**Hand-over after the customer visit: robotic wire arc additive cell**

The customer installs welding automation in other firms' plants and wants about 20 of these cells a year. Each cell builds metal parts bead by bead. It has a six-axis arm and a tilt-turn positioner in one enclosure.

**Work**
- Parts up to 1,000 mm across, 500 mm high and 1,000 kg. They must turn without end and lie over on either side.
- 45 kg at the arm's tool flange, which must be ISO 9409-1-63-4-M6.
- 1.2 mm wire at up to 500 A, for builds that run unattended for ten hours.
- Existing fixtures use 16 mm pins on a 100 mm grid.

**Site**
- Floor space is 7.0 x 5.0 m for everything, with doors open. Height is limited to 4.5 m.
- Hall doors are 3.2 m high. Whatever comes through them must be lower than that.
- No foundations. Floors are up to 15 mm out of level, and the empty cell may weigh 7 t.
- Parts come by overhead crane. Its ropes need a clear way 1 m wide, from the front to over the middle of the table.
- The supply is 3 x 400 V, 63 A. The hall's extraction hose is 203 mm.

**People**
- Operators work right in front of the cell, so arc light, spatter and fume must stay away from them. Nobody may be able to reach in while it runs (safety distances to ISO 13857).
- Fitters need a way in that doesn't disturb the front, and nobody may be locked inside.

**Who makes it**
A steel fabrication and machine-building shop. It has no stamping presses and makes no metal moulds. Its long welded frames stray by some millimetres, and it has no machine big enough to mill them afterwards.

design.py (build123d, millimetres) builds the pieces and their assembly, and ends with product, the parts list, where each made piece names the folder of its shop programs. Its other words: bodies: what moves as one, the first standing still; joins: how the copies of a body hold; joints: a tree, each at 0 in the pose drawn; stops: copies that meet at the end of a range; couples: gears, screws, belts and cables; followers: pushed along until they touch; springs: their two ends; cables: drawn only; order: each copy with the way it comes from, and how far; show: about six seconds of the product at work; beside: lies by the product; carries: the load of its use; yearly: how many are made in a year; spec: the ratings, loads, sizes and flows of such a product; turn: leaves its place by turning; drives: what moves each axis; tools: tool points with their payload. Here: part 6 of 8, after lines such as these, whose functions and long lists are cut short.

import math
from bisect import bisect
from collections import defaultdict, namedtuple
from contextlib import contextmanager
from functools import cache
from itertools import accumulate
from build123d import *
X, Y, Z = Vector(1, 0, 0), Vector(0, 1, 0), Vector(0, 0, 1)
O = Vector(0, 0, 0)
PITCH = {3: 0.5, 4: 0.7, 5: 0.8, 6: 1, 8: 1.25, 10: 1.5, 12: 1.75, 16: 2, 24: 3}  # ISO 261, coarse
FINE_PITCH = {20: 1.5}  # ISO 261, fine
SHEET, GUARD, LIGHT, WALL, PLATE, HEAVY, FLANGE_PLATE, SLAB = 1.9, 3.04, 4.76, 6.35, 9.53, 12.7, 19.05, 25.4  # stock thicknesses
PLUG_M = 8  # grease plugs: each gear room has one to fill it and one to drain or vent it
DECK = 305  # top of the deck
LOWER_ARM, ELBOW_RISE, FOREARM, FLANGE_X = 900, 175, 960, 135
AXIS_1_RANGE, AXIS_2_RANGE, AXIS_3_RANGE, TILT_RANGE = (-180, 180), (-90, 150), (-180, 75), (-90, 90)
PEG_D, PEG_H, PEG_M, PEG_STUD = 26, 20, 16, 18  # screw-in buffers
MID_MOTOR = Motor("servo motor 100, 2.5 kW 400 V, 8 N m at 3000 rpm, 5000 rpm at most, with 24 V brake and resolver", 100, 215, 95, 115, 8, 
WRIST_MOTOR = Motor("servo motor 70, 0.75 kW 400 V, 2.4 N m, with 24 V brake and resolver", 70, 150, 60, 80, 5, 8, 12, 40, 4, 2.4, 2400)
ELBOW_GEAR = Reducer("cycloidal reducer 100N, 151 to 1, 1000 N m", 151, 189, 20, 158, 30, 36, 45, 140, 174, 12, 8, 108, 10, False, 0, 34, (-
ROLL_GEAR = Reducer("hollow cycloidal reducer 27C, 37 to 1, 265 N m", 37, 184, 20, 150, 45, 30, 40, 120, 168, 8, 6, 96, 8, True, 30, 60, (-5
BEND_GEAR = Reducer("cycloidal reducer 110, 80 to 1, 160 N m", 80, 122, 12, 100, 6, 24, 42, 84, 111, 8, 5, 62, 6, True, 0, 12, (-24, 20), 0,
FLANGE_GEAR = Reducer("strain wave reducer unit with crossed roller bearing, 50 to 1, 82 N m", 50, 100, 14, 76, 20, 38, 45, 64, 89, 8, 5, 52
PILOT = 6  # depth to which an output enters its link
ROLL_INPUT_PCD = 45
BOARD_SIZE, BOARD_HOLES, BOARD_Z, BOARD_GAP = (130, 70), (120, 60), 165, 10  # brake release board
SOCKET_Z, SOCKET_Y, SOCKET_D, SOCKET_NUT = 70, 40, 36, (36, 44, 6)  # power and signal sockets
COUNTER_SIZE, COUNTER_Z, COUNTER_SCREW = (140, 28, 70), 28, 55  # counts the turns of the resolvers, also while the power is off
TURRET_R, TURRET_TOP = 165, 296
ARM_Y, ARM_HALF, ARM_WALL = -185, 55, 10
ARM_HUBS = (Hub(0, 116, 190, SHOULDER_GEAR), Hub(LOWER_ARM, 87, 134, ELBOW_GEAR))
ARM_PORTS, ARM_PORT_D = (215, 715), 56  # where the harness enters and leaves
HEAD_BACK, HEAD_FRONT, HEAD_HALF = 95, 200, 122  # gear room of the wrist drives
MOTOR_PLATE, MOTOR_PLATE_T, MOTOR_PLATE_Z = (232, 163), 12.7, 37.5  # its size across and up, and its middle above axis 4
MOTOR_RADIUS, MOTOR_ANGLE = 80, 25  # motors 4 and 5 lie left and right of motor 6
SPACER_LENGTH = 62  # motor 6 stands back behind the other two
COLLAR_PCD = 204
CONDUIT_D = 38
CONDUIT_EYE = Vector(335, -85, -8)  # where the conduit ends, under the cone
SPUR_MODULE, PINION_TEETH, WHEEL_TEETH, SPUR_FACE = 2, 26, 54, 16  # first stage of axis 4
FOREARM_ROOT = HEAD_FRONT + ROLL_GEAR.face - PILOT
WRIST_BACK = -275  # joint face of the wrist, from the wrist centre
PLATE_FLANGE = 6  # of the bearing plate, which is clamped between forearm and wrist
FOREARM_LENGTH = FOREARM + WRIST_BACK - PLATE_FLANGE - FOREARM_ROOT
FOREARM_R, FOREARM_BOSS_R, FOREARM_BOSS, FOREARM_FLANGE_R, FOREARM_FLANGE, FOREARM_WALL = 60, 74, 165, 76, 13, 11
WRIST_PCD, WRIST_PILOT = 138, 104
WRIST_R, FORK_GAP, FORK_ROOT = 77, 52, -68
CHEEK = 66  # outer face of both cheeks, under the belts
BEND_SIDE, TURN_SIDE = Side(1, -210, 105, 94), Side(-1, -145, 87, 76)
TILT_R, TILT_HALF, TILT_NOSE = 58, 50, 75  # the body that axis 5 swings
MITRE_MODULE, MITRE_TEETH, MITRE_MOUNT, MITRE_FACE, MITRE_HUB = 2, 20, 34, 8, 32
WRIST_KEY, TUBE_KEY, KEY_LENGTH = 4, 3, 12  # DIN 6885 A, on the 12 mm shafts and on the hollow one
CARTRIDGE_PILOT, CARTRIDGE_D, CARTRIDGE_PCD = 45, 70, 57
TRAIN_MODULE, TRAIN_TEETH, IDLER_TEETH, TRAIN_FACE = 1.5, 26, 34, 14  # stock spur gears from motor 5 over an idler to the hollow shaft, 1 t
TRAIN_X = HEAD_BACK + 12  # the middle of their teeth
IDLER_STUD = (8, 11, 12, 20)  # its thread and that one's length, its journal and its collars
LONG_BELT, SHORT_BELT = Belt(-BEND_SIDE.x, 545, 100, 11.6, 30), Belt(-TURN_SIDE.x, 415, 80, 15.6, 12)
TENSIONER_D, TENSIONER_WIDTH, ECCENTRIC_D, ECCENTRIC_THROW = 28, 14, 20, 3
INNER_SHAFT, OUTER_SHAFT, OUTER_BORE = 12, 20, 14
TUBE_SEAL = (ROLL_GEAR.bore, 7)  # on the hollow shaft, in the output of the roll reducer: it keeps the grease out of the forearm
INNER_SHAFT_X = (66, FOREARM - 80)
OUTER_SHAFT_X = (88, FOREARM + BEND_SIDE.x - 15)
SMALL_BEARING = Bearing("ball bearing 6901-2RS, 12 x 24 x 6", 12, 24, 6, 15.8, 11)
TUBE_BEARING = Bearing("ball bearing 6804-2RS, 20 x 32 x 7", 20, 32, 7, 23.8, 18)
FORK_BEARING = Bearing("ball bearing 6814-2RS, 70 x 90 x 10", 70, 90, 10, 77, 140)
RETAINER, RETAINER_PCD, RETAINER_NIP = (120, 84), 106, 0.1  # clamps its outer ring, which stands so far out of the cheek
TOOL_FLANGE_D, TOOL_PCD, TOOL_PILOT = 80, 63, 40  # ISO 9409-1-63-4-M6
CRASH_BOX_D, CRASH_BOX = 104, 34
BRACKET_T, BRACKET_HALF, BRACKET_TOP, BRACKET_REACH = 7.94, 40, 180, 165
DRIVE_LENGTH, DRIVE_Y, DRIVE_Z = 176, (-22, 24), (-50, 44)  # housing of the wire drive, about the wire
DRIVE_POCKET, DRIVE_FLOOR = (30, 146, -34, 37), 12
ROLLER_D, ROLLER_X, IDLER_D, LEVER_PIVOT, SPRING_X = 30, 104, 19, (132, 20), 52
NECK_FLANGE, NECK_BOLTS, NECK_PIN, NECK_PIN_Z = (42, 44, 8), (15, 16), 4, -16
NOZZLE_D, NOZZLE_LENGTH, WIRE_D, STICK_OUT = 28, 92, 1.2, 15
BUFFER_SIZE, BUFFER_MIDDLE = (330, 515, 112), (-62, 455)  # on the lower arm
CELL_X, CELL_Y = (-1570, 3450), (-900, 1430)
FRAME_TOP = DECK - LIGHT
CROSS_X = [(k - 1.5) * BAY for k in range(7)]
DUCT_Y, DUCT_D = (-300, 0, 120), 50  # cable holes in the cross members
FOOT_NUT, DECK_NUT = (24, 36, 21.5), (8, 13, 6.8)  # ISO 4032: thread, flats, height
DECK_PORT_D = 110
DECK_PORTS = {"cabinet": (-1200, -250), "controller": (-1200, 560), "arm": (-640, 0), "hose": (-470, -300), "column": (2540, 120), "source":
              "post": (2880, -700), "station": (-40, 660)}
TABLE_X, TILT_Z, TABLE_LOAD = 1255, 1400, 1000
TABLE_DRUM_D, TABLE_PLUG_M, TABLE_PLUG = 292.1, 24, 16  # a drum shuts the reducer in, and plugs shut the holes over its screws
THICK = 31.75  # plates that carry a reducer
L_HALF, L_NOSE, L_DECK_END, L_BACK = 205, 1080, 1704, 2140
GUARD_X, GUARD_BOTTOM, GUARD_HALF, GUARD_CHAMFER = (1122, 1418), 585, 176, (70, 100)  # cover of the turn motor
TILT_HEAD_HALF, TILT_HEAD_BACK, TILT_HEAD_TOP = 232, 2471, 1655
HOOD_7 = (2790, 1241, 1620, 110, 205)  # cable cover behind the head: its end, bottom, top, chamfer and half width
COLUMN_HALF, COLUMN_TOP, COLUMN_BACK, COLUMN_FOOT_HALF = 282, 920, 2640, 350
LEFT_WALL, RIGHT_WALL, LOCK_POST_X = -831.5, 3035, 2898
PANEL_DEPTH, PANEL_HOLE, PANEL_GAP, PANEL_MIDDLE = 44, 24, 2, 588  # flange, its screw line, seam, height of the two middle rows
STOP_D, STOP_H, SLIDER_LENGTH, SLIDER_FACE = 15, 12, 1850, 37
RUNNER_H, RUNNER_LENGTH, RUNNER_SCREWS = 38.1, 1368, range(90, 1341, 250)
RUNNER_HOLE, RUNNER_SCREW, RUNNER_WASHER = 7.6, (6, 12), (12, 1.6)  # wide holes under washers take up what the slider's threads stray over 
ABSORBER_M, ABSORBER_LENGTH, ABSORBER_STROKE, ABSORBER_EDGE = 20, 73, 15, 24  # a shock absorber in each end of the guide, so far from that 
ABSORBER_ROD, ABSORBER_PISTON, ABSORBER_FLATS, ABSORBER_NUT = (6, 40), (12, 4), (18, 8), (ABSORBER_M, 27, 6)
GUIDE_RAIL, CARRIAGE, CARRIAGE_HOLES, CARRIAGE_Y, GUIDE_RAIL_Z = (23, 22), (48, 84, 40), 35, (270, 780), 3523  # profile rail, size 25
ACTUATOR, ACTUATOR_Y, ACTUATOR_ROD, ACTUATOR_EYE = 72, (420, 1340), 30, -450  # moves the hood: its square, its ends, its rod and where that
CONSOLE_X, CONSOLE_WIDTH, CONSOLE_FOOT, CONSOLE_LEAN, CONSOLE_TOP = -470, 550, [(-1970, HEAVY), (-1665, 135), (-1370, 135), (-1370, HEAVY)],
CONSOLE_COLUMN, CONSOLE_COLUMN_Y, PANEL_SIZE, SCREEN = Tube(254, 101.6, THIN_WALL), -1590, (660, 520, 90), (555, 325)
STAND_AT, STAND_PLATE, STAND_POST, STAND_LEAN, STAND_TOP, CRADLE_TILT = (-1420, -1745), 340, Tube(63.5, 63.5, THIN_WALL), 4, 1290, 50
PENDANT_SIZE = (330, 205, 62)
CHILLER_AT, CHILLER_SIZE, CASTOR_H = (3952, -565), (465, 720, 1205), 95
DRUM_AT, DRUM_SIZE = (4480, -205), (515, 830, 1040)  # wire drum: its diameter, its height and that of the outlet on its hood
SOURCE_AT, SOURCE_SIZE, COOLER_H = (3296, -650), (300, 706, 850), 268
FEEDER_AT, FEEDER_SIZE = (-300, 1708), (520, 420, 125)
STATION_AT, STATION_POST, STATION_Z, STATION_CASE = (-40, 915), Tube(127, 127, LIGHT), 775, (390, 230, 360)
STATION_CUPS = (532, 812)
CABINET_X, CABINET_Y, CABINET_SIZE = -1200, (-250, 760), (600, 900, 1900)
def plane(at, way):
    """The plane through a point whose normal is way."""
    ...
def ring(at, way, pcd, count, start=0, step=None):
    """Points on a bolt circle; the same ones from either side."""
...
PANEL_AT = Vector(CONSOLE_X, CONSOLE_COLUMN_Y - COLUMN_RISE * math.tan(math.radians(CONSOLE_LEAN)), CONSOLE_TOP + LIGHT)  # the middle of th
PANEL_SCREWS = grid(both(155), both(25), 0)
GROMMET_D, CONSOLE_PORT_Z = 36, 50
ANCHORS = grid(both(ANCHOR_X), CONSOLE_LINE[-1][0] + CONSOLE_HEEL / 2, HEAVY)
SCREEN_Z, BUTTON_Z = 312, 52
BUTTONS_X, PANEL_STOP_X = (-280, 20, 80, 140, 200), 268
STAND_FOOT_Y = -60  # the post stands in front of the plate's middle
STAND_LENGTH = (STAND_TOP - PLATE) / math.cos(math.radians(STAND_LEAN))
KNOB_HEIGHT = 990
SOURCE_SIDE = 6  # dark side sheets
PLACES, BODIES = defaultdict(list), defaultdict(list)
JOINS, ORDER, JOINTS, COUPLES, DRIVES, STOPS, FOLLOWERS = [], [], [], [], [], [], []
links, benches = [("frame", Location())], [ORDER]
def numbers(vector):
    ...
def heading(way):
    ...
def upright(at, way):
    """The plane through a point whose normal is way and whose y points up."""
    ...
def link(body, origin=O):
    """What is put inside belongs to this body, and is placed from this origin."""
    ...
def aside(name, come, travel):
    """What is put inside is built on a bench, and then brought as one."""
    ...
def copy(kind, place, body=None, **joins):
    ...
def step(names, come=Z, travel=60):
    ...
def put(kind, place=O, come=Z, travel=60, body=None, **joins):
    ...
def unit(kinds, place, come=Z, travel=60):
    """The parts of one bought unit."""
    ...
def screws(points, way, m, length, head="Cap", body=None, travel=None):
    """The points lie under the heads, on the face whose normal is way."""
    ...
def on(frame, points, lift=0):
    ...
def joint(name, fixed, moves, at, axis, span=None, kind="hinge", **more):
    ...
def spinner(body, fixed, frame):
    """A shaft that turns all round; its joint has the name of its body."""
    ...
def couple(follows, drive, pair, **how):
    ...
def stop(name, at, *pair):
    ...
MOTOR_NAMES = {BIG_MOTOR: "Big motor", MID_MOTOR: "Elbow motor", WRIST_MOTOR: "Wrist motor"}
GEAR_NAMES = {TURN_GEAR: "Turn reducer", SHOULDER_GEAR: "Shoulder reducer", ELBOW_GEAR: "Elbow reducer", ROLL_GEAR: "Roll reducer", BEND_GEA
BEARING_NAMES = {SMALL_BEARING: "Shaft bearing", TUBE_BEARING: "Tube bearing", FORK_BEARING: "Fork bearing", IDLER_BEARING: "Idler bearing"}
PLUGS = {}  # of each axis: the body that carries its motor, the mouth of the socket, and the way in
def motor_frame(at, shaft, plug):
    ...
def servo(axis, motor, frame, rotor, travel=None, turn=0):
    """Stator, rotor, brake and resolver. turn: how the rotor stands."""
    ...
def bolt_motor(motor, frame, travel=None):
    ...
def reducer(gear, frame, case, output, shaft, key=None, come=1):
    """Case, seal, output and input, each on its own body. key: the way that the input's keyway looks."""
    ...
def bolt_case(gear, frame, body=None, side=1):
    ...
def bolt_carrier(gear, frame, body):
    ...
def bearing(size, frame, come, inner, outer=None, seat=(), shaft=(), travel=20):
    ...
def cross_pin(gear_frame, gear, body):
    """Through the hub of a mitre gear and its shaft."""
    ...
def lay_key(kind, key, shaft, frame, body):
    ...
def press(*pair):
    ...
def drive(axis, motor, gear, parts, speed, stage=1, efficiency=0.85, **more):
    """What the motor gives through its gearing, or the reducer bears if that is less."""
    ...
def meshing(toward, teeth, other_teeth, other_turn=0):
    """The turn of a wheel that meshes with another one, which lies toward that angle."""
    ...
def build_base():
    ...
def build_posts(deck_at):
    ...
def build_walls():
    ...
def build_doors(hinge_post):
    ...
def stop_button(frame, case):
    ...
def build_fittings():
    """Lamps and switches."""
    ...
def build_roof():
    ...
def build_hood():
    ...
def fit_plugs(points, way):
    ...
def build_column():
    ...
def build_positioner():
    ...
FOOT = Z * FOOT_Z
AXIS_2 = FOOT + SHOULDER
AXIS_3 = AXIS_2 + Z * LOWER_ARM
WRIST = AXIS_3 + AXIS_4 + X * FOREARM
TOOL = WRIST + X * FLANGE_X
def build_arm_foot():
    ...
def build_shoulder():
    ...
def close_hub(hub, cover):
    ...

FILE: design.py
def build_elbow():
    frame, motor = upright(ELBOW_SEAT, -Y), motor_frame(MOTOR_3, -Y, -X)
    with link("upper arm", AXIS_3):
        with aside("elbow", Y, 60):
            housing = put("Elbow housing")
            fit_plugs(ELBOW_PLUGS, Y)
            for y, z in PLATE_DOWELS:
                put("Plate dowel", plane(AXIS_4 + Vector(HEAD_BACK - 7, y, z), X), -X, press=housing)
            case, _, output, inlet = reducer(ELBOW_GEAR, frame, "upper arm", "lower arm", "rotor 3", motor.x_dir)
            bolt_case(ELBOW_GEAR, frame)
            parts = servo("axis 3", MID_MOTOR, motor, "rotor 3")
            bolt_motor(MID_MOTOR, motor)
        joint("axis 3", "lower arm", "upper arm", frame.origin, Y, AXIS_3_RANGE)
        spinner("rotor 3", "upper arm", motor)
    couple("rotor 3", "axis 3", (inlet, case), ratio=ELBOW_GEAR.ratio, unit=True)
    drive("axis 3", MID_MOTOR, ELBOW_GEAR, parts, 175)
    with link("lower arm", AXIS_2):
        close_hub(ARM_HUBS[1], "Elbow cover")


def along(x):
    """The plane across axis 4, so far ahead of axis 3."""
    return upright(AXIS_3 + AXIS_4 + X * x, X)


def belt(kind, size, frame, out):
    """The belt, and its tensioner, which comes from the side of out."""
    name, roller = copy(kind, frame), f"{kind.lower()} roller"
    benches[-1].append({"put": [name], "in_place": "wound"})
    axle = Plane(frame.from_local_coords((size.along, size.aside, 0)), frame.x_dir, out)
    step([copy("Long belt eccentric" if size is LONG_BELT else "Belt eccentric", axle), copy("Belt roller", axle, roller)], out, 40)
    screws([axle.from_local_coords((ECCENTRIC_THROW, 0, 2))], out, 6, 5 * math.ceil((size.foot + 12) / 5))
    spinner(roller, links[-1][0], axle)
    return name


def build_forearm():
    """Axis 4, and the three motors behind it with the two shafts that run to the wrist."""
    frame, plate = along(HEAD_FRONT), along(HEAD_BACK)
    left, right = on(plate, SIDE_MOTORS)
    motors = motor_frame(right, X, Z), motor_frame(left, X, Z), motor_frame(along(PLATE_BACK - SPACER_LENGTH).origin, X, Z)
    wheel_frame = along(WHEEL_X).location * Rot(0, 0, meshing(MOTOR_ANGLE, WHEEL_TEETH, PINION_TEETH))
    idler_turn = meshing(IDLER_ANGLE + 180, IDLER_TEETH, TRAIN_TEETH)
    pinion_turn = meshing(IDLER_ASIDE - MOTOR_ANGLE, TRAIN_TEETH, IDLER_TEETH, idler_turn)
    idler_frame = upright(along(TRAIN_X).from_local_coords(IDLER_SEAT), X)
    with link("upper arm"):
        with aside("forearm", X, 100):
            _, _, output, inlet = reducer(ROLL_GEAR, frame, "upper arm", "forearm", "roll input", Plane(wheel_frame).x_dir)
            put("Tube seal", plane(along(HEAD_FRONT + ROLL_GEAR.face - TUBE_SEAL[1]).origin, -X), X, 20, "forearm", press=output)
            put("Forearm", along(FOREARM_ROOT), X, body="forearm")
            bolt_carrier(ROLL_GEAR, frame, "forearm")
            wheel = put("Roll wheel", wheel_frame, -X, body="roll input")
            screws(on(Plane(wheel_frame), ring(O, Z, ROLL_INPUT_PCD, 6)), -X, 5, 25, body="roll input")
        bolt_case(ROLL_GEAR, frame)
        put("Forearm cone", frame, X, FOREARM_LENGTH + 60)
        screws(on(frame, ring(O, Z, COLLAR_PCD, 4, 45), 8), X, 5, 16)
        with aside("wrist motors", -X, OUTER_SHAFT_X[1]):
            seat = put("Motor plate", plate)
            _, ring_inner = bearing(TUBE_BEARING, along(HEAD_BACK - TUBE_BEARING.width), X, "hollow shaft", seat=seat)
            for p in on(plate, SPACER_DOWELS, -MOTOR_PLATE_T - 7):
                put("Plate dowel", plane(p, X), -X, press=seat)
            put("Motor spacer", along(PLATE_BACK), -X)
            screws(on(plate, SPACER_SCREWS), X, 5, 20, "Button")
            with aside("hollow shaft", X, 40):
                tube = put("Hollow shaft", along(OUTER_SHAFT_X[0]), body="hollow shaft", press=ring_inner)
                lay_key("Tube key", TUBE_KEY, OUTER_SHAFT, along(TUBE_KEYS_X[0]), "hollow shaft")
                tube_gear = put("Tube gear", along(TRAIN_X), -X, body="hollow shaft", press=tube)
                for x, way in ((OUTER_SHAFT_X[0], -X), (OUTER_SHAFT_X[1] - 15, X)):
                    put("Shaft bush", along(x), way, body="hollow shaft", press=tube)
            with aside("motor 4", -X, 90):
                roll_parts = servo("axis 4", WRIST_MOTOR, motors[0], "rotor 4")
                pinion = put("Roll pinion", motors[0].offset(PINION_X - PLATE_BACK), X, body="rotor 4", press=roll_parts[1])
            bolt_motor(WRIST_MOTOR, motors[0])
            with aside("motor 5", -X, 70):
                bend_parts = servo("axis 5", WRIST_MOTOR, motors[1], "rotor 5", turn=pinion_turn)
                bend_pinion = put("Bend pinion", motors[1].location * Location(Z * (TRAIN_X - PLATE_BACK), (0, 0, pinion_turn)), X, body="rotor 5", press=bend_parts[1])
            bolt_motor(WRIST_MOTOR, motors[1])
            _, idler = step([copy("Idler stud", idler_frame.offset(HEAD_BACK - TRAIN_X)), copy("Idler gear", idler_frame.location * Rot(0, 0, idler_turn), "idler gear")], X, 40)
        screws(on(plate, [(*p, -MOTOR_PLATE_T) for p in PLATE_BOLTS]), -X, 6, 25)
        with aside("motor 6", -X, INNER_SHAFT_X[1]):
            turn_parts = servo("axis 6", WRIST_MOTOR, motors[2], "inner shaft")
            clutch = put("Coupling", along(COUPLING_X[0]), X, body="inner shaft", press=turn_parts[1])
            shaft = put("Inner shaft", along(INNER_SHAFT_X[0]), X, body="inner shaft", press=clutch)
        bolt_motor(WRIST_MOTOR, motors[2])
        put("Motor cover", along(PLATE_BACK), -X, COVER_LENGTH + 10)
        screws(on(along(PLATE_BACK), [(*p, -6) for p in COVER_BOLTS]), -X, 5, 16)
    joint("axis 4", "upper arm", "forearm", frame.origin, X, (-400, 400))
    for body, fixed, at in (("roll input", "upper arm", frame), ("rotor 4", "upper arm", motors[0]), ("rotor 5", "upper arm", motors[1]), ("idler gear", "upper arm", idler_frame),
                            ("hollow shaft", "forearm", along(FOREARM + WRIST_BACK)), ("inner shaft", "forearm", along(FOREARM + NOSE_BEARING_X))):
        spinner(body, fixed, at)
    couple("roll input", "axis 4", (inlet, output), ratio=-ROLL_GEAR.ratio, unit=True)
    couple("rotor 4", "roll input", (pinion, wheel), ratio=-WHEEL_TEETH / PINION_TEETH)
    couple("idler gear", "hollow shaft", (idler, tube_gear), ratio=-TRAIN_TEETH / IDLER_TEETH)
    couple("rotor 5", "idler gear", (bend_pinion, idler), ratio=-IDLER_TEETH / TRAIN_TEETH)
    drive("axis 4", WRIST_MOTOR, ROLL_GEAR, roll_parts, 250, WHEEL_TEETH / PINION_TEETH, 0.8)
    drive("axis 5", WRIST_MOTOR, BEND_GEAR, bend_parts, 250, 1, 0.8, **{"with": "axis 4"})
    drive("axis 6", WRIST_MOTOR, FLANGE_GEAR, turn_parts, 360, 1, 0.7, **{"with": "axis 4"})
    return tube, shaft


def cross_drive(name, side, apex, body, fixed, pulley_kind="Plain pulley", fork=None):
    """A cartridge with its shaft, bearings and mitre gear, and the pulley on it. fork: the housing in which the cartridge is a trunnion."""
    way = Y * side.way
    frame = plane(apex, way)
    clocked = Plane(frame.location * Rot(0, 0, 180 / MITRE_TEETH))
    with aside(name, way, 70):
        cartridge = put("Cartridge", frame, body=fixed)
        if fork:  # pressed on by its inner ring here, and later into the cheek by its outer ring
            bearing(FORK_BEARING, frame.offset(CHEEK - FORK_BEARING.width), way, fixed, seat=fork, shaft=cartridge)
        with aside(f"{name} spindle", way, 70):  # the outer bearing is pressed up to the collar by its inner ring, and then into the cartridge by its outer ring
            shaft = put("Long cross shaft" if side is BEND_SIDE else "Short cross shaft", clocked, body=body)
            bearing(SMALL_BEARING, frame.offset(CARTRIDGE_Z[1] - SMALL_BEARING.width), -way, body, fixed, cartridge, shaft, 60)
        bearing(SMALL_BEARING, frame.offset(CARTRIDGE_Z[0]), -way, body, fixed, cartridge, shaft, 30)  # by both rings at once, with shaft and cartridge on the anvil
        put("Thrust ring", frame.offset(MITRE_MOUNT), -way, body=body)
        gear = put("Mitre gear", clocked, -way, body=body, press=shaft)
        cross_pin(clocked, gear, body)
        lay_key("Key", WRIST_KEY, INNER_SHAFT, clocked.offset(side.belt), body)
    screws(ring(apex + way * (CARTRIDGE_Z[1] - 4), way, CARTRIDGE_PCD, 4, 45), way, 4, 20, body=fixed)
    pulley = put(pulley_kind, clocked.offset(side.belt), way, body=body, press=shaft)
    spinner(body, fixed, frame.offset(CARTRIDGE_Z[1] - SMALL_BEARING.width))
    return gear, pulley


def build_wrist(tube, shaft):
    joint_face = along(FOREARM + WRIST_BACK)
    apex = lambda side: WRIST + X * side.x
    with link("forearm"):
        seat = put("Bearing plate", joint_face, X, 240)
        bearing(TUBE_BEARING, joint_face.offset(PILOT - 0.1 - TUBE_BEARING.width), X, "hollow shaft", seat=seat, shaft=tube, travel=220)
        put("Thrust sleeve", plane(apex(BEND_SIDE), -X).offset(MITRE_MOUNT), X, 220, "hollow shaft")
        lay_key("Tube key", TUBE_KEY, OUTER_SHAFT, along(TUBE_KEYS_X[1]), "hollow shaft")
        tube_gear = put("Tube mitre gear", plane(apex(BEND_SIDE), -X), X, 180, "hollow shaft", press=tube)
        shaft_gear = put("Mitre gear", plane(apex(TURN_SIDE), -X), X, 120, "inner shaft", press=shaft)
        cross_pin(plane(apex(TURN_SIDE), -X), shaft_gear, "inner shaft")
        housing = put("Wrist housing", WRIST, X, 220)
        fit_plugs(shifted(WRIST_PLUGS, WRIST), -Y)
        for p in on(joint_face, ring(O, Z, WRIST_PCD, 8, 22.5), -PLATE_FLANGE - FOREARM_FLANGE):
            screws([p], -X, 6, 30)
        bearing(SMALL_BEARING, plane(WRIST + X * NOSE_BEARING_X, X), X, "inner shaft", seat=housing, shaft=shaft, travel=30)
        screws([along(INNER_SHAFT_X[1]).origin], X, 8, 12, "Button", "inner shaft")
        put("Sealing cap", plane(WRIST + X * (FORK_ROOT - 7), X), X, 20, press=housing)
        bend_gear, bend_pulley = cross_drive("bend cartridge", BEND_SIDE, apex(BEND_SIDE), "bend shaft", "forearm")
        turn_gear, turn_pulley = cross_drive("turn cartridge", TURN_SIDE, apex(TURN_SIDE), "turn shaft", "forearm")
    nose = upright(WRIST + X * TILT_NOSE, X)
    with link("hand"), aside("hand", X, 150):
        put("Tilt body", WRIST)
        for at, way in TILT_PLUGS:
            fit_plugs([WRIST + at], way)
        with aside("flange reducer", X, 80):
            _, _, flange_output, flange_inlet = reducer(FLANGE_GEAR, nose, "hand", "flange", "flange input")
            flange_gear = put("Mitre gear", plane(WRIST, X), -X, body="flange input")
            press(cross_pin(plane(WRIST, X), flange_gear, "flange input"), flange_inlet)
        bolt_case(FLANGE_GEAR, nose)
        flange = put("Tool flange", upright(TOOL, X), X, body="flange")
        screws(output_bolts(FLANGE_GEAR, TOOL - X * 7, X), X, FLANGE_GEAR.out_m, 16, body="flange")
    with link("forearm"):
        frame = upright(WRIST + BEND_SEAT, -Y)
        _, _, bend_output, bend_inlet = reducer(BEND_GEAR, frame, "forearm", "hand", "bend input", come=-1)
        bolt_case(BEND_GEAR, frame, side=-1)
        bolt_carrier(BEND_GEAR, frame, "hand")
        inlet_pulley = put("Pulley", plane(WRIST + Y * BEND_SIDE.belt, Y), Y, body="bend input", press=bend_inlet)
        trunnion_gear, trunnion_pulley = cross_drive("trunnion", TURN_SIDE, WRIST, "trunnion shaft", "hand", "Pulley", housing)
        put("Bearing retainer", retainer := plane(WRIST - Y * CHEEK, -Y), -Y)
        screws(on(retainer, ring(O, Z, RETAINER_PCD, 4, 45), SHEET), -Y, 4, 10, "Button")
        belts = []
        for name, (side, size) in zip(("Long", "Short"), WRIST_BELTS):
            way = Y * side.way
            belts.append(belt(f"{name} belt", size, Plane(Pos(WRIST) * belt_frame(side).location), way))
            put(f"{name} wrist cover", plane(WRIST + way * side.rim, way), way)
            screws([WRIST + Vector(x, side.way * (side.rim + GUARD), z) for x, z in side_screws(side)], way, 4, 10, "Button")
    joint("axis 5", "forearm", "hand", WRIST, Y, (-120, 120))
    joint("axis 6", "hand", "flange", nose.origin, X, (-400, 400))
    spinner("bend input", "forearm", plane(frame.origin, Y))
    spinner("flange input", "hand", nose)
    couple("bend input", "axis 5", (bend_inlet, bend_output), ratio=-BEND_GEAR.ratio, unit=True)
    couple("bend shaft", "bend input", (bend_pulley, inlet_pulley), belt=belts[0])
    couple("hollow shaft", "bend shaft", (tube_gear, bend_gear), ratio=1)
    couple("flange input", "axis 6", (flange_inlet, flange_output), ratio=-FLANGE_GEAR.ratio, unit=True)
    couple("trunnion shaft", "flange input", (trunnion_gear, flange_gear), ratio=-1)
    couple("turn shaft", "trunnion shaft", (turn_pulley, trunnion_pulley), belt=belts[1])
    couple("inner shaft", "turn shaft", (shaft_gear, turn_gear), ratio=1)
    return flange


WIRE = Plane(Pos(TOOL) * DRIVE_FRAME.location)
MOUTH = Plane(WIRE.location * NECK_MOUTH.location)
ARC = MOUTH.from_local_coords(Z * (HOLDER_LENGTH + TIP_LENGTH + STICK_OUT))
BUFFER = upright(AXIS_2 + Vector(BUFFER_MIDDLE[0], ARM_OUTER - 4, BUFFER_MIDDLE[1]), -Y)


def build_torch(flange):
    with link("flange", TOOL):
        put("Flange dowel", plane(ring(-X * 7, X, TOOL_PCD, 1, 90)[0], X), X, press=flange)
        put("Crash box", upright(O, X), X)
        screws(ring(X * 12, X, TOOL_PCD, 4, 45), X, 6, 20)
        with aside("torch bracket", X, 60):
            bracket = put("Torch bracket")
            unit(["Scanner arm", "Scanner", "Scanner amplifier"], O, X)
            screws(shifted(SCANNER_BOLTS, -X * BRACKET_T), -X, 6, 16)
        screws(ring(X * BRACKET_FRONT, X, 56, 4), X, 6, 20)
    with link("flange", WIRE):
        for p in DRIVE_DOWELS:
            put("Plate dowel", p - Z * 7.5, press=bracket)
        housing = put("Drive housing")
        for side in (-1, 1):  # they come from the side, above the scanner's holder
            bolts = [copy("Cap screw M5x16", plane(p - Z * BRACKET_T, -Z)) for p in DRIVE_BOLTS if p.Y * side > 0]
            benches[-1].append({"put": bolts, "path": [heading(-Z * 18), heading(Y * (side * 80))]})
        put("Gas fitting", plane(GAS_PORT, Y), Y)
        motor = upright(ROLLER + Y * DRIVE_Y[1], -Y)
        parts = step([copy("Feed motor", motor), copy("Feed rotor", motor, "feed roller")], Y)
        screws(FEED_MOTOR_BOLTS, -Y, 3, 16)
        put("Roller hub", upright(ROLLER, -Y), -Y, body="feed roller", press=parts[1])
        roller = put("Feed roller", upright(ROLLER, -Y), -Y, body="feed roller")
        put("Roller screw", upright(ROLLER - Y * (ROLLER_WIDTH / 2), -Y), -Y, body="feed roller")
        with aside("pressure lever", -Y, 40):
            lever = put("Pressure lever", upright(Y * (LEVER_Y + WALL), -Y), body="lever")
            put("Idler spacer", upright(IDLER + Y * LEVER_Y, -Y), -Y, body="lever")
            idler, _ = bearing(IDLER_BEARING, upright(IDLER + Y * (IDLER_BEARING.width / 2), -Y), -Y, "lever", "idler")
            put("Idler screw", upright(IDLER + Y * LEVER_Y, -Y), -Y, body="lever")
        put("Pivot screw", upright(PIVOT + Y * DRIVE_FLOOR, -Y), -Y)
        put("Pressure spring", SPRING_SEAT)
        knob = put("Pressure knob", SPRING_SEAT + Z * SPRING_LENGTH)
        put("Drive lid", upright(Y * DRIVE_Y[0], -Y), -Y)
        screws(shifted(LID_SCREWS, -Y * GUARD), -Y, 4, 10, "Button")
        unit(["Hose coupling", "Hose sleeve"], plane(O, -X), -X, ROLLER_X)
        step([copy("Torch neck", NECK_START), copy("Insulator", NECK_MOUTH), copy("Neck seal", plane(NECK_START + X * O_RING_X, X))], X, 40)
        screws(shifted(NECK_SCREWS, X * NECK_FLANGE[2]), X, 5, 16)
        for kind, z, travel in (("Tip holder", 0, 20), ("Contact tip", HOLDER_LENGTH, 20), ("Gas nozzle", 4, 110)):
            put(kind, NECK_MOUTH.offset(z), NECK_MOUTH.z_dir, travel)
        benches[-1].append({"put": [copy("Neck liner", NECK_START, press=housing)], "in_place": "threaded"})
        joint("wire feed", "flange", "feed roller", motor.origin, Y)
        joint("lever", "flange", "lever", PIVOT + Y * LEVER_Y, Y, (0, LEVER_LIFT))
        spinner("idler", "lever", upright(IDLER, Y))
    couple("idler", "wire feed", (idler, roller), friction=True)
    stop("lever", 0, idler, roller)
    stop("lever", LEVER_LIFT, lever, knob)
    DRIVES.append({"joint": "wire feed", "by": parts, "rated": 0.5, "peak": 1.4, "speed": 1600, "brake": False})
    with link("lower arm"):
        put("Wire buffer", BUFFER, -Y)
        screws(on(BUFFER, BUFFER_SCREWS, BUFFER_FOOT), -Y, 8, 25)


# ---------------------------------------------------------------- what is bought complete, and what stands round the cell
FEEDER = upright((RIGHT_WALL + PANEL_HOLE, *FEEDER_AT), X)
SOURCE = Vector(*SOURCE_AT, DECK)
CHILLER = Vector(*CHILLER_AT, 0)
STAND = Vector(STAND_AT[0], STAND_AT[1] + STAND_FOOT_Y, PLATE)
STAND_FRAME = Plane(Location(STAND, (-STAND_LEAN, 0, 0)))
CRADLE = Plane(Location(STAND_FRAME.from_local_coords(Z * STAND_LENGTH), (CRADLE_TILT, 0, 0))).offset(GUARD)


def bolt_to_deck(points, foot, length):
    screws(shifted(points, Z * (DECK + foot)), Z, 8, length)
    step([copy("Deck nut", p + Z * (FRAME_TOP - DECK_NUT[2])) for p in points], -Z, 14)


def build_equipment():
    step([copy("Deck grommet", plane((*at, FRAME_TOP), -Z), press=f"{('Left', 'Middle', 'Right')[bisect(DECK_SEAMS, at[0]) - 1]} deck-1") for name, at in DECK_PORTS.items() if name != "column"], -Z, 12)
    for y in CABINET_Y:
        put("Control cabinet", (CABINET_X, y, DECK), -X, 700)
    bolt_to_deck(CABINET_SCREWS, 5, 20)
    sides = [copy("Source side", upright(SOURCE + X * x, X)) for x in both((SOURCE_SIZE[0] - SOURCE_SIDE) / 2)]
    step([*(copy(kind, SOURCE) for kind in ("Cooler", "Cooler panel", "Source case", "Source panel", "Source module")), *sides], X)
    bolt_to_deck(SOURCE_SCREWS, 5, 20)
    foot, top = Vector(*STATION_AT, DECK), Vector(*STATION_AT, STATION_Z)
    with aside("station stand", Z, 60):
        plate = put("Station plate", foot)
        post = put("Station post", foot + Z * PLATE, weld=plate)
        put("Station plate", top - Z * PLATE, weld=post)
    bolt_to_deck(STATION_SCREWS, PLATE, 25)
    cups = [copy("Station cup", top + Vector(x, -22, STATION_CASE[2] + 100)) for x in STATION_CUPS]
    step([*(copy(f"Station {kind}", top) for kind in ("case", "cleaner", "changer", "guard", "sprayer")), *cups])
    screws(shifted(STATION_SCREWS, Z * (STATION_Z - PLATE)), -Z, 8, 20)


def build_surroundings():
    w, d, _ = CHILLER_SIZE
    castors = [copy("Castor", CHILLER + p) for p in grid(both(w / 2 - 45), (50, d - 70), 0)]
    step([*(copy(f"Chiller {kind}", CHILLER) for kind in ("case", "grille", "condenser", "display")), *castors])
    put("Wire drum", (*DRUM_AT, 0))
    plate = put("Stand plate", (*STAND_AT, 0))
    post = put("Stand post", STAND_FRAME, weld=plate)
    for x in (-STAND_POST.w / 2 - LIGHT, STAND_POST.w / 2):
        put("Stand gusset", upright(STAND + X * x, X), X * math.copysign(1, x), weld=[plate, post])
    cradle = put("Cradle", CRADLE, weld=post)
    put("Hook knob", plane(STAND_FRAME.from_local_coords((-STAND_POST.w / 2, 0, KNOB_HEIGHT)), -X), -X)
    step([copy("Pendant", CRADLE, rests=cradle), copy("Pendant keys", CRADLE)], CRADLE.z_dir, 80)
    put("Stop button", Plane(CRADLE.from_local_coords((0, PENDANT_SIZE[1] / 2 - 2, 28)), X, CRADLE.y_dir), CRADLE.y_dir)
    at = Vector(CONSOLE_X, CONSOLE_COLUMN_Y, 0)
    foot = put("Console foot", at)
    wedge = put("Console wedge", at, weld=foot)
    for x, way in ((-CONSOLE_WIDTH / 2, -X), (CONSOLE_WIDTH / 2 - GUARD, X)):
        put("Console cheek", upright(at + X * x, X), way, weld=[foot, wedge])
    put("Console grommet", plane((CONSOLE_X, CONSOLE_FOOT[2][0], CONSOLE_PORT_Z), Y), Y, press=wedge)
    column = put("Console column", Location(at + Z * CONSOLE_FOOT[1][1], (CONSOLE_LEAN, 0, 0)), weld=wedge)
    plate = put("Console plate", PANEL_AT - Z * LIGHT, weld=column)
    button = lambda x: upright(PANEL_AT + Vector(x, -PANEL_SIZE[2] / 2, BUTTON_Z), -Y)
    terminal, *_ = step([copy("Operator panel", PANEL_AT, rests=plate), copy("Panel screen", PANEL_AT), *(copy("Panel button", button(x)) for x in BUTTONS_X)])
    screws(shifted(PANEL_SCREWS, PANEL_AT - Z * LIGHT), -Z, 8, 16)
    stop_button(button(PANEL_STOP_X), terminal)
    step([copy("Floor anchor", at + p) for p in ANCHORS], Z, 90)


hinge_post = build_posts(build_base())
build_column()
build_positioner()
build_arm_foot()
build_shoulder()
build_elbow()
build_torch(build_wrist(*build_forearm()))
build_walls()
build_equipment()
build_fittings()
build_doors(hinge_post)
build_roof()
build_hood()
in_the_cell = len(BODIES["frame"])
build_surroundings()
FREE_STANDING = BODIES["frame"][in_the_cell:]


# ================================================================ the pieces
STEEL, THIN_STEEL, IRON, CAST_ALUMINIUM, ALUMINIUM = "mild steel S235", "steel DC01", "ductile iron", "aluminium A356", "aluminium 6061-T6"
ANTHRACITE, RED, WHITE, GREY, BLACK = "#303436 paint", "#d8101c paint", "#e6e6e2 paint", "#d2d5cf paint", "#18191a paint"
PIECES = {}


def made(material, finish, names, **more):
    for name in names.split(", "):
        PIECES[name] = {"folder": name.lower().replace(" ", "_"), "material": material, "finish": finish, **more}


def bought(name, sold_as, material, finish, grams, **more):
    PIECES[name] = {"bought": sold_as, "material": material, "finish": finish, "grams": grams, **more}


def threads(points, way, m, depth, male=False, pitch=None):
    """From the face whose normal is way."""
    return [{"male": male, "d": m, "pitch": pitch or PITCH[m], "from": numbers(p), "to": numbers(p - way * depth)} for p in points]


made(STEEL, ANTHRACITE, "Sill, End sill, Cross member, Arm pad, Column pad, Foot plate, Left deck, Middle deck, Right deck, Post, Door post, Lock post, Back beam, Rail carrier, Top beam, Header, Header cap, Carrier cap")
made(STEEL, ANTHRACITE, "Door jamb, Jamb bar, Floor track, Track block, Panel shim, Roof pad, Duct spigot, Actuator lug")
made(STEEL, ANTHRACITE, "Roof beam, Roof leg, Roof foot, Leg cap, Knee, Lifting lug, Roof tie, Cross brace, Boom post, Boom crank, Boom jib, Left outrigger, Right outrigger, Hood top, Duct collar, Baffle post, Hanger, Middle runner")
made(STEEL, ANTHRACITE, "Pedestal foot, Pedestal shell, Pedestal top, Column foot, Column side, Column front, Column back, Column top, Station plate, Station post")
made(STEEL, BLACK, "Console foot, Console wedge, Console cheek, Console column, Console plate, Stand plate, Stand post, Stand gusset, Cradle, Wall cover")
made(STEEL, "zinc steel", "Torch bracket, Pressure lever, Carriage shim, Bearing retainer")
made("structural steel S355", "zinc steel", "Stop lever")
made(STEEL, RED, "Corner post, Door guide, Guide end, Guide lug, Lock tongue, Side tongue, Leaf return, Front runner, Back runner")
made(STEEL, RED, "Front stile, Middle stile, Back stile, Short transom, Long transom, Catch bar, Front shoe, Middle shoe")
made(STEEL, GREY, "Head foot, Head front, Head side, Head roof, Head back, Lifting eye, Cable hood, Cable hood cheek, L deck, L side, L flange, L upper skin, L lower skin, Motor guard, Motor guard cheek")
made(STEEL, GREY, "Tilt stop")
made(THIN_STEEL, GREY, "Head cover, L cover")
made(STEEL, "steel", "Table top, Table cup, Table drum, Table rib, Table rim, Table hub")
made(STEEL, WHITE, "Connector plate")
made(THIN_STEEL, WHITE, "Box floor")
made(THIN_STEEL, ANTHRACITE, "Column cover, Low panel, Wall panel, Feeder panel, Tall panel, Inlet panel, Bay panel, Inlet hood, Hood side, Hood end, Baffle")
made(THIN_STEEL, RED, "Front leaf, Middle leaf, Back leaf, Side door")
made(IRON, WHITE, "Arm base, Turret, Lower arm")
made(CAST_ALUMINIUM, WHITE, "Elbow housing, Forearm, Wrist housing")
made(ALUMINIUM, WHITE, "Motor plate, Bearing plate, Tilt body")
made("aluminium 5052-H32", WHITE, "Shoulder cover, Elbow cover, Long wrist cover, Short wrist cover")
made("aluminium 5052-H32", "aluminium", "Drive lid")
made(ALUMINIUM, "aluminium", "Motor spacer, Drive housing, Gear case")
made("aluminium 6063-T6", "aluminium", "Door rail")
made("PA12", WHITE, "Motor cover, Forearm cone")
made("case-hardening steel 16MnCr5", "steel", "Roll pinion, Roll wheel, Tilt pinion, Tilt wheel, Feed roller")
made("alloy steel 42CrMo4", "steel", "Long cross shaft, Short cross shaft, Tool flange")
made("alloy steel 42CrMo4", "blackened steel", "Cartridge")
made("brass C360", "brass", "Idler spacer")
made("brass C360", "brass", "Pressure knob", threads=threads([Z * KNOB_THREAD], Z, 10, KNOB_THREAD, True))
made("copper", "copper", "Return shaft")
made("spring steel", "steel", "Pressure spring")
made("FR4", "green", "Brake release board")
PIECES["Drive housing"]["threads"] = threads([SPRING_SEAT + Z * (DRIVE_Z[1] - SPRING_SEAT.Z)], Z, 10, DRIVE_Z[1] - DRIVE_POCKET[3])

for kind in PLACES:
    if " screw M" in kind:
        PIECES[kind] = {"bought": {"Cap": "ISO4762 ", "Button": "ISO7380 ", "Sunk": "ISO10642 "}[kind.split()[0]] + kind.split()[-1]}
PIECES.update({"Foot nut": {"bought": "ISO4032 M24"}, "Base dowel": {"bought": "ISO2338 12x30"}, "Flange dowel": {"bought": "ISO2338 6x16"},
               "Gear pin": {"bought": "ISO2338 4x30"}, "Deck nut": {"bought": "ISO4032 M8"}, "Plate dowel": {"bought": "ISO2338 6x16"}, "Head dowel": {"bought": "ISO2338 8x30"}})
for motor, kind in MOTOR_NAMES.items():
    for part, share, finish in (("stator", 0.56, GREY), ("rotor", 0.24, "steel"), ("brake", 0.14, GREY), ("resolver", 0.06, BLACK)):
        bought(f"{kind} {part}", motor.name, "steel", finish, round(share * motor.grams))
for gear, kind in GEAR_NAMES.items():
    for part, grams in zip(("case", "seal", "output", "input"), gear.grams):
        bought(f"{kind} {part}", gear.name, *(("rubber NBR", "black rubber") if part == "seal" else ("steel", "steel")), grams)
    if not gear.through:
        PIECES[f"{kind} output"]["threads"] = threads(output_bolts(gear, Z * gear.face, Z), Z, gear.out_m, 2 * gear.out_m)
PIECES["Roll reducer input"]["threads"] = threads(ring(Z * ROLL_GEAR.input_z[0], Z, ROLL_INPUT_PCD, 6), -Z, 5, 12)
for size, kind in BEARING_NAMES.items():
    for part, share in (("outer", 0.65), ("inner", 0.35)):
        bought(f"{kind} {part} ring", size.name, "steel", "steel", round(share * size.grams))
for name, bore, grams in (("Mitre gear", "12 with pin hole", 105), ("Tube mitre gear", "finished to 20 with a 3 mm keyway", 80)):
    bought(name, f"mitre gear, module 2, 20 teeth, hardened, bore {bore}", "steel", "steel", grams)
for name, bore, key, grams in (("Bend pinion", WRIST_MOTOR.shaft, WRIST_MOTOR.key, 115), ("Tube gear", OUTER_SHAFT, TUBE_KEY, 95)):
    bought(name, f"spur gear, module 1.5, 26 teeth, hardened and ground, bore finished to {bore} with a {key} mm keyway", "steel", "steel", grams)
for name, grams in (("Idler stud", 36), ("Idler gear", 205)):
    bought(name, "idler spur gear, module 1.5, 34 teeth, hardened and ground, with needle bearing on an M8 stud", "steel", "steel", grams)
PIECES["Idler stud"]["threads"] = threads([O], Z, *IDLER_STUD[:2], True)
for name, flanges, grams in (("Pulley", "two flanges", 45), ("Plain pulley", "no flanges", 40)):
    bought(name, f"pulley HTD 5M, 24 teeth, {flanges}, bore finished to {INNER_SHAFT} with a {WRIST_KEY} mm keyway", "aluminium", "aluminium", grams)
for name, size in (("Long belt", LONG_BELT), ("Short belt", SHORT_BELT)):
    bought(name, f"toothed belt HTD {size.length}-5M-12, grease-proof polyurethane", "rubber", "black rubber", 20, flexible=True)
for name, grams in (("Belt eccentric", 42), ("Long belt eccentric", 90), ("Belt roller", 30)):
    bought(name, "eccentric belt tensioner with sealed needle roller, 28 x 14", "steel", "steel", grams)
bought("Grease plug", "screw plug M8 with hexagon socket and thread seal", "steel", "steel", 2.5, threads=threads([O], Z, PLUG_M, 8, True))
bought("Gear case seal", "shaft seal 50 x 62 x 7", "rubber NBR", "black rubber", 9)
bought("Tube seal", "shaft seal 20 x 30 x 7", "rubber FKM", "black rubber", 3)
bought("Table plug", "screw plug M24 x 16 with hexagon socket and thread seal", "brass", "brass", 50, threads=threads([O], Z, TABLE_PLUG_M, TABLE_PLUG, True))
bought("Stop peg", "screw-in stop pin with buffer sleeve, 26 x 20, M16", "steel", BLACK, 85, threads=threads([O], Z, PEG_M, PEG_STUD, True))

bought("Lever screw", "shoulder screw 16 x 16, M12", "steel", "steel", 75, threads=threads([O], Z, 12, 18, True))
bought("Turn counter", "resolver interface for six axes with turn counters and backup battery, 24 V 5 W", "aluminium", "aluminium", 450, threads=threads(COUNTER_SCREWS, Z, 4, 10))
bought("Inner shaft", "ground shaft 12 h6, cut to length, with pin hole and tapped end", "steel", "steel", 720, threads=threads([Z * (INNER_SHAFT_X[1] - INNER_SHAFT_X[0])], Z, 8, 16))
bought("Hollow shaft", "ground hollow shaft 20 h6 x 14, cut to length, both ends reamed 14 H7, with two keyseats", "steel", "steel", 810)
bought("Key", "parallel key DIN 6885 A 4 x 4 x 12", "steel", "steel", 1.4)
bought("Tube key", "parallel key DIN 6885 A 3 x 3 x 12", "steel", "steel", 0.8)
bought("Thrust ring", "bearing spacer 12 x 15.5 x 1", "steel", "steel", 0.6)
bought("Thrust sleeve", "bearing spacer 20 x 23.5 x 25", "steel", "steel", 23)
bought("Shaft bush", "self-lubricating plain bush 12 x 14 x 15", "phosphor bronze", "bronze", 5)
bought("Coupling", "bellows coupling 30 x 47, 10 N m", "aluminium", "aluminium", 70)
for name, hole, grams in (("Console", GROMMET_D, 8), ("Deck", DECK_PORT_D, 18), ("Hood", HOOD_PORT_D, 12), ("Guard", GUARD_PORT_D, 7), ("Post", LOCK_WIRE_D, 2)):
    bought(f"{name} grommet", f"cable grommet for a {hole} mm hole", "rubber NBR", "black rubber", grams)
bought("Sealing cap", "sealing cap 24 x 7", "rubber NBR", "black rubber", 4)
bought("Standoff", "standoff M3 x 10", "brass", "brass", 2, threads=threads([Z * BOARD_GAP], Z, 3, BOARD_GAP))
bought("Socket", "circular socket with keyed plug, M36, 32 poles, 630 V 30 A", "zinc", "steel", 420, threads=threads([O], Z, SOCKET_D, 22, True, 1.5))
bought("Socket nut", "lock nut M36 x 1.5", "brass", "steel", 30, threads=threads([Z * SOCKET_NUT[2]], Z, SOCKET_D, SOCKET_NUT[2], pitch=1.5))

bought("Crash box", "torch collision sensor with insulating flange, 24 V", "aluminium", "aluminium", 750, threads=threads(ring(Z * CRASH_BOX, Z, 56, 4), Z, 6, 16))
bought("Feed motor", "servo motor NEMA 17, 48 V 150 W, with encoder", "steel", BLACK, 420, threads=threads(feed_motor_threads(), Z, 3, 7))
bought("Feed rotor", "servo motor NEMA 17, 48 V 150 W, with encoder", "steel", "steel", 150, threads=threads([Z * (DRIVE_Y[1] + HUB_Z[1])], Z, ROLLER_SCREW[0], FEED_SHAFT_THREAD))
for name in ("Idler screw", "Pivot screw"):
    bought(name, f"shoulder screw 6, M5, for the {name.split()[0].lower()}", "steel", "steel", 6, threads=threads([O], Z, 5, 6, True))
for name, material, finish, grams in (("Torch neck", "copper", "#55585a paint", 520), ("Insulator", "ceramic", "black plastic", 14), ("Neck seal", "rubber FKM", "black rubber", 0.3)):
    bought(name, "water-cooled robot torch neck, 38 degrees, 500 A at 100 %, insulated, with keyed flange and O-ring", material, finish, grams)
PIECES["Torch neck"]["threads"] = threads([NECK_MOUTH.from_local_coords(Z * NECK_HEAD) - NECK_START], NECK_MOUTH.z_dir, 10, HOLDER_THREAD + 2)
PIECES["Insulator"]["threads"] = threads([Z * NECK_HEAD], Z, NOZZLE_M, NECK_HEAD - 4, True, 1.5)
bought("Tip holder", "tip holder M10 to M8 with gas holes", "brass", "brass", 26, threads=threads([Z * NECK_HEAD], Z, 10, HOLDER_THREAD, True) + threads([Z * HOLDER_LENGTH], Z, 8, TIP_THREAD))
bought("Gas nozzle", "screw-on gas nozzle 28 x 88, M24 x 1.5", "brass", "brass", 135, threads=threads([O], -Z, NOZZLE_M, NECK_HEAD - 4, pitch=1.5))
bought("Roller hub", "insulating feed roller hub, bore 8 with keyway, seat 16 with key", "PA6-GF30", "black plastic", 5)
bought("Roller screw", "knurled screw with steel M3 stud and insulating head 22", "PA6", "black plastic", 5, threads=threads([O], Z, *ROLLER_SCREW, True))
bought("Contact tip", "contact tip M8 for 1.2 mm wire", "copper", "copper", 22, threads=threads([O], Z, 8, 9, True))
bought("Hose coupling", "insulated hose pack coupling with kink guard", "brass", BLACK, 900, threads=threads([O], Z, 16, 24, True))
bought("Neck liner", "torch liner 1.5 x 4 with bronze spiral end, cut to length", "PTFE", "white plastic", 6, flexible=True)
bought("Gas fitting", "push-in fitting M5 for 6 mm hose, with sealing ring", "brass", "steel", 5, threads=threads([O], Z, 5, 4, True))
bought("Hose sleeve", "insulated hose pack coupling with kink guard", "rubber", "#55585a rubber", 110)
for name, finish, grams in (("Scanner arm", BLACK, 150), ("Scanner", "#3a3d40 paint", 480), ("Scanner amplifier", "#a8142c paint", 120)):
    bought(name, "laser line scanner with holder, 24 V 5 W", "aluminium", finish, grams)
PIECES["Scanner arm"]["threads"] = threads(SCANNER_BOLTS, -X, 6, 10)
bought("Wire buffer", "wire buffer with position sensor, 24 V", "PA6", "#d8101c plastic", 1600)
bought("Brush holder", "earthing brush with sprung, insulated holder, 500 A", "brass", RED, 2600)
bought("Brush", "earthing brush with sprung, insulated holder, 500 A", "copper", "copper", 500)
bought("Junction box", "terminal box IP65", "steel", GREY, 3800)

bought("Levelling foot", "levelling foot 160, M24", "steel", BLACK, 1900, threads=threads([Z * FOOT_TOP], Z, 24, FOOT_TOP - FOOT_HEX[1], True))
bought("Door slider", "door slider with sixteen tyred rollers and eight side rollers, 1850 long", "steel", "steel", 11500, threads=threads(grid(RUNNER_SCREWS, 0, SLIDER_FACE), Z, 6, 12))
bought("Runner screw", "socket cap screw M6x12 with captive washer, ISO 10644, class 8.8", "steel", "zinc steel", 6.5, threads=threads([O], Z, RUNNER_SCREW[0], RUNNER_SCREW[1] - RUNNER_WASHER[1], True))
bought("End stop", "screw-in buffer 15 x 12, M6", "steel", BLACK, 12, threads=threads([O], Z, 6, 14, True))
for name, finish, grams in (("Shock absorber", "blackened steel", 115), ("Absorber rod", "steel", 12)):
    bought(name, "hydraulic shock absorber M20 x 1.5, stroke 15, 59 J, with return spring and stop face", "steel", finish, grams)
PIECES["Shock absorber"]["threads"] = threads([Z * ABSORBER_LENGTH], Z, ABSORBER_M, ABSORBER_LENGTH, True, FINE_PITCH[ABSORBER_M])
bought("Absorber nut", "lock nut M20 x 1.5", "steel", "blackened steel", 15, threads=threads([Z * ABSORBER_NUT[2]], Z, ABSORBER_M, ABSORBER_NUT[2], pitch=FINE_PITCH[ABSORBER_M]))
bought("Window", "welding window, shade 6, 3 mm", "PC", "#20130f plastic", 1400)
for name, finish, grams in (("Guard lock", RED, 620), ("Lock bolt", "steel", 15)):
    bought(name, "guard locking switch with sprung bolt, solenoid and escape release, 24 V, 2 channels", "steel", finish, grams)
bought("Track roller", "track roller 30 x 16, tapped M10", "steel", "steel", 85, threads=threads([O], -Z, 10, 18))
bought("Door catch", "magnetic door catch for steel doors, 60 N", "zinc", BLACK, 400)
bought("Door switch", "coded door switch, 24 V, 2 channels", "PA6", "#d8101c plastic", 90)
bought("Switch target", "coded magnet for a door switch", "PA6", "#d8101c plastic", 20)
bought("Hinge pin half", "weld-on lift-off hinge 140", "steel", RED, 260)
bought("Hinge socket half", "weld-on lift-off hinge 140", "steel", RED, 180)
bought("Door knob", "knob 48, M8", "PA6", "black plastic", 50, threads=threads([O], -Z, 8, 18))
bought("Floor anchor", "concrete screw anchor, size 12, with hexagon head", "steel", "zinc steel", 36)
bought("Hook knob", "knob 40 with M8 stud", "PA6", "black plastic", 40, threads=threads([O], Z, 8, 8, True))
bought("Work lamp", "LED machine lamp, 24 V 30 W", "aluminium", "#8c8a70 paint", 1300)
bought("Signal lamp", "LED signal bar, 24 V 8 W", "PC", "#9aa0a0 plastic", 350)
bought("Terminal box", "terminal box IP65 with cable glands, 16 terminals, 24 V", "aluminium", BLACK, 420)
bought("Stop case", "push button case for one 22 mm button", "PC", "#d9b91c plastic", 150, threads=threads([Z * 60], Z, 22, 30, pitch=1))
bought("Stop button", "emergency stop button 22 mm, two NC contacts, 24 V", "PA6", "#d8101c plastic", 60, threads=threads([O], Z, 22, 30, True, 1))
bought("Stop label", "emergency stop ring 60", "PC", "#e6c81e plastic", 6)
bought("Hood rail", "profile rail, size 25, cut to 1570, holes at 60", "steel", "steel", 5000, threads=threads(grid(HOOD_STOPS, 0, GUIDE_RAIL[1]), Z, 6, 16))
bought("Hood carriage", "ball carriage for a profile rail of size 25", "steel", "steel", 550, threads=threads(grid(both(CARRIAGE_HOLES / 2), both(CARRIAGE_HOLES / 2), CARRIAGE[2]), Z, 6, 9))
for name, finish, grams in (("Hood actuator", ANTHRACITE, 7500), ("Actuator rod", "steel", 2400)):
    bought(name, "electric linear actuator, stroke 800, 1000 N, 24 V 100 W, with brake and limit switches", "steel", finish, grams)
PIECES["Actuator rod"]["threads"] = threads([ACTUATOR_AXIS.from_local_coords(Z * ACTUATOR_EYE)], -Y, 12, 26)
bought("Control cabinet", "control cabinet, 400 V 63 A, with main switch, fuses, 20 A control supply, earth bar and fans", "steel", GREY, 210000)
bought("Wire drum", "steel welding wire 1.2 mm, 250 kg in a drum, with hood and conduit outlet", "steel", "#b08d5a paint", 260000)
for sold_as, parts in {
    "four-roll feeder with spool holder, conduit inlet and gas valve, 42 V 200 W": (("Feeder body", BLACK, 12000, threads(grid(both(200), both(160), 0), -Z, 8, 16)), ("Feeder lid", RED, 1500)),
    "welding source 500 A, 400 V 25 kW, on its torch cooler": (("Cooler", RED, 18000), ("Cooler panel", BLACK, 300), ("Source case", RED, 38000), ("Source panel", BLACK, 900), ("Source module", RED, 3000), ("Source side", BLACK, 2000)),
    "torch service station, 24 V, pneumatic": (("Station case", GREY, 21000, threads(grid(both(100), both(100), 0), -Z, 8, 16)), ("Station cleaner", "#3a3d40 paint", 16000), ("Station changer", "#8d9092 paint", 14000),
                                           ("Station guard", RED, 600), ("Station sprayer", RED, 900), ("Station cup", RED, 200)),
    "water chiller, 400 V 2.5 kW": (("Chiller case", WHITE, 88000), ("Chiller grille", RED, 2500), ("Chiller condenser", BLACK, 7000), ("Chiller display", BLACK, 100), ("Castor", BLACK, 600)),
    "operator terminal 24 inch, 24 V 60 W": (("Operator panel", "#b9bcbe paint", 14000, threads(PANEL_SCREWS, -Z, 8, 16) + threads([Vector(PANEL_STOP_X, -PANEL_SIZE[2] / 2, BUTTON_Z)], -Y, 22, 30, pitch=1)),
                                          ("Panel screen", "#24282c plastic", 2200), ("Panel button", "#55585a plastic", 30)),
    "teach pendant, 24 V 12 W": (("Pendant", "#dcdedd plastic", 1100, threads([Vector(0, PENDANT_SIZE[1] / 2, 28)], Y, 22, 32, pitch=1)), ("Pendant keys", "#2a2c2e plastic", 100)),
}.items():
    for name, finish, grams, *tapped_holes in parts:
        bought(name, sold_as, "ABS" if "plastic" in finish else "steel", finish, grams, **({"threads": tapped_holes[0]} if tapped_holes else {}))

# ================================================================ cables and hoses where they run under the deck or inside a link
CABLES = []
Via = namedtuple("Via", "body at way")


def via(body, origin, *points):
    """Points (x, y, z) or (x, y, z, way) on a body, from an origin."""
    return [Via(body, Vector(origin) + Vector(p[:3]), p[3] if len(p) > 3 else None) for p in points]


def fixed(*points):
    return via("frame", O, *points)


def cable(d, *stretches, finish="black rubber"):
    """Where no way is given, it halves the angle to the points before and after."""
    path = [p for stretch in stretches for p in stretch]
    runs = [(b.at - a.at).normalized() for a, b in zip(path, path[1:])]
    ways = [p.way or before + after for p, before, after in zip(path, runs[:1] + runs, runs + runs[-1:])]
    CABLES.append({"d": d, "finish": finish, "through": [[p.body, [round(v, 1) for v in p.at], numbers(Vector(way).normalized())] for p, way in zip(path, ways)]})


def plug(axis):
    """The last straight into a motor's socket."""
    body, mouth, way = PLUGS[axis]
    return [Via(body, Vector(mouth), Vector(way))]


DUCT_Z = SILL_Z - 20


def under_deck(start, end, duct, side=0, up=0):
    """Down through one port of the deck, along a row of holes in the cross members, and up through another port."""
    (x0, y0), (x1, y1) = DECK_PORTS[start], DECK_PORTS[end]
    way = X if x1 > x0 else -X
    crossed = [x for x in CROSS_X if min(x0, x1) < x < max(x0, x1)][::round(way.X)]
    row = [(x + way.X * reach, duct + side, DUCT_Z + up, way) for x, reach in ((crossed[0], -60), (crossed[-1], 60))]
    dip = lambda x, y, hole: [((3 * x + hole[0]) / 4, (y + hole[1]) / 2, DUCT_Z + up)] if abs(y - hole[1]) > 250 else []
    return fixed((x0 + up, y0 + 2 * side, DECK, -Z), *dip(x0, y0, row[0]), *row, *dip(x1, y1, row[1]), (x1 - up, y1 + 2 * side, DECK, Z))


def socket_end(k, depth):
    """On the axis of a socket of the arm, so far outside its plate."""
    return [Via("frame", FOOT + BOX_FACE.from_local_coords(SOCKETS[k] + Z * (GUARD + depth)), -BOX_FACE.z_dir)]


def behind_board(x, y, depth, way=None):
    return [Via("frame", FOOT + BOX_FACE.from_local_coords((x, BOARD_Z + y, -BOARD_GAP - 1.6 - depth)), way)]


def up_axis_1(k, x, y):
    """From a socket through the hollow of axis 1."""
    return socket_end(k, -22) + via("frame", FOOT, (-120, y, 50, X), (x, y, 145, Z)) + via("turret", FOOT, (x, y, TURRET_TOP + 10, Z))


def through_axis_7(y, z, loop):
    """From the deck up the column, round a loop behind the head, and through the hollow of axis 7 into the L-arm."""
    x = COLUMN_PORT.X + 40
    return (fixed((COLUMN_PORT.X, COLUMN_PORT.Y + y, COLUMN_TOP, Z), (x, COLUMN_PORT.Y + y, HOOD_7[1], Z), (x + loop, 60 + y, TILT_Z - 20), (x - 20, y, TILT_Z + z + 20), (TILT_HEAD_BACK - 60, y, TILT_Z + z, -X))
            + via("cradle", O, (L_BACK - THICK, y, TILT_Z + z, -X), (2040, y, 1270 + z, -Z), (2020, y, 1080), (1850, y, 950 + z), (1500, y, 930 + z, -X)))


# mains, and the two cabinets
cable(24, fixed((CABINET_X + 60, CELL_Y[1] + 150, 12, -Y), (CABINET_X + 60, 900, 12, -Y), (CABINET_X - 30, DECK_PORTS["controller"][1] + 15, DECK, Z)))
cable(20, fixed((CABINET_X - 12, DECK_PORTS["controller"][1] - 40, DECK, -Z), (CABINET_X - 30, 150, 120, -Y), (CABINET_X - 30, DECK_PORTS["cabinet"][1] + 25, DECK, Z)))

cable(10, fixed((CABINET_X + 25, DECK_PORTS["controller"][1] - 25, DECK, -Z), (CABINET_X + 20, 150, 150, -Y), (CABINET_X, DECK_PORTS["cabinet"][1] + 38, DECK, Z)))  # safety bus and field bus
cable(8, fixed((CABINET_X + 150, CABINET_Y[1] - CABINET_SIZE[1] / 2, DECK + 90, -Y), (CABINET_X + 190, 275, DECK + 50), (*(CABINET_SCREWS[6] + Z * (DECK + 13)), -Z)), finish="#8fb820 rubber")  # earth, to the frame

# arm: floor cables, then the harness
cable(18, under_deck("controller", "arm", DUCT_Y[1], -8, -6), fixed((-640, -40, 580, Z)), socket_end(1, 96))
cable(11, under_deck("controller", "arm", DUCT_Y[1], 12, -8), fixed((-630, 40, 600, Z)), socket_end(0, 96))
cable(6, socket_end(0, -22), behind_board(BOARD_INLET[0] + 10, -55, 48), behind_board(*BOARD_INLET, 10, BOX_FACE.z_dir))
for x, y in BRAKE_PLUGS:
    cable(4, behind_board(x, y, 7, -BOX_FACE.z_dir), behind_board(0.7 * x + 12, -50, 40), socket_end(1, -22))
COUNTER_BACK = [Via("frame", FOOT + BOX_FACE.from_local_coords((x, COUNTER_Z, -COUNTER_SIZE[2])), -BOX_FACE.z_dir) for x in (-50, -14, 14, 42)]
cable(7, socket_end(0, -22), via("frame", FOOT, (-320, 45, 62), (-290, 50, 40, -Z)), [COUNTER_BACK[0]._replace(way=BOX_FACE.z_dir)])
for start, y in zip(COUNTER_BACK[1:], (14, 14, -13)):  # the resolvers' cores, into the three cables of the harness
    cable(6, [start], via("frame", FOOT, (-120, y, 50, X)))
cable(12, up_axis_1(1, -12, 14), via("turret", FOOT, (-10, 14, 560, Z), (-95, 10, 645, -X)), plug("axis 1"))
cable(12, up_axis_1(1, 12, 14), via("turret", FOOT, (5, 130, 400), (30, 305, 470), (70, 320, 490)), plug("axis 2"))
PORT_WAY = Y + Z
SHOULDER_LOOP = ((-130, -290, -50), (-30, -385, 60))  # beside the hub: slack for the whole range of axis 2
cable(22, up_axis_1(1, 0, -13), via("turret", FOOT, (0, -85, 425)), via("lower arm", AXIS_2, *SHOULDER_LOOP, (0, ARM_OUTER + 3, ARM_PORTS[0], PORT_WAY), (0, ARM_Y - 5, 330, Z), (0, ARM_Y - 5, 600, Z),
                                                                        (0, ARM_OUTER + 3, ARM_PORTS[1], Z - Y), (0, ARM_OUTER - 34, ARM_PORTS[1] + 50)))
EYE_END = AXIS_3 + CONDUIT_EYE + CONDUIT_WAY * 32
cable(CONDUIT_D - 4, via("lower arm", AXIS_2, (0, ARM_OUTER - 34, ARM_PORTS[1] + 50), (45, -285, 905)), via("upper arm", AXIS_3, (165, -245, 72), (*(CONDUIT_EYE - CONDUIT_WAY * 45), CONDUIT_WAY), (*(CONDUIT_EYE + CONDUIT_WAY * 32), CONDUIT_WAY)))
cable(12, via("upper arm", EYE_END, (0, 0, 0, CONDUIT_WAY)), via("upper arm", AXIS_3, (330, 90, -60), (120, 265, -30), (-20, 290, 0)), plug("axis 3"))
COVER_ENTRY = along(PLATE_BACK).from_local_coords(COVER_PORT)
cable(18, via("upper arm", EYE_END, (0, 0, 0, CONDUIT_WAY)), via("upper arm", AXIS_3, (350, 70, -10), (230, 170, 110), (20, 215, 225)), via("upper arm", COVER_ENTRY, (0, 0, 0, -Y)))
cable(8, via("upper arm", COVER_ENTRY, (6, 0, 0, -Y)), plug("axis 4"))
cable(8, via("upper arm", COVER_ENTRY, (0, 0, 6, -Y), (0, -130, 4, -Y)), plug("axis 5"))
cable(8, via("upper arm", COVER_ENTRY, (-6, 0, -4, -Y), (-20, -85, -28, -Y)), plug("axis 6"))

# positioner
cable(14, under_deck("controller", "column", DUCT_Y[2], -12, 8), fixed((COLUMN_PORT.X + 20, COLUMN_PORT.Y, COLUMN_TOP, Z), (2740, 130, 1030), (2800, 100, 1080)), plug("tilt"))
cable(14, under_deck("controller", "column", DUCT_Y[2], 12, 8), through_axis_7(16, 0, 60), via("cradle", O, (1390, 30, 860), (1372, 40, 740, -Z), (1350, 68, 692)), plug("turn"))
cable(20, fixed((SOURCE.X + 40, SOURCE.Y + SOURCE_SIZE[1], DECK + 330, Y), (SOURCE.X + 30, 190, DECK + 200, -Z)), under_deck("source", "column", DUCT_Y[1], -8, -6), through_axis_7(-16, 0, 90),
      via("cradle", O, (1385, -16, 870), (TABLE_X + 105, 0, GUARD_BOTTOM, -Z), (TABLE_X + 105, 0, GUARD_BOTTOM - 100, -Z), (TABLE_X + 52, 32, 424), (TABLE_X, 65, GUARD_BOTTOM - 100, Z)))

cable(18, via("cradle", O, (TABLE_X - 30, 65, GUARD_BOTTOM - 100, -Z), (TABLE_X - 45, 0, 440, -Y), (TABLE_X - 30, -65, GUARD_BOTTOM - 100, Z)))  # from one brush to the other

# source, feeder, chiller and the hose pack
GREY_HOSE = "#3c4042 rubber"
cable(22, under_deck("cabinet", "source", DUCT_Y[2], 0, -11), fixed((SOURCE.X - 10, 210, DECK + 350, Z), (SOURCE.X - 60, SOURCE.Y + SOURCE_SIZE[1], DECK + 480, -Y)))
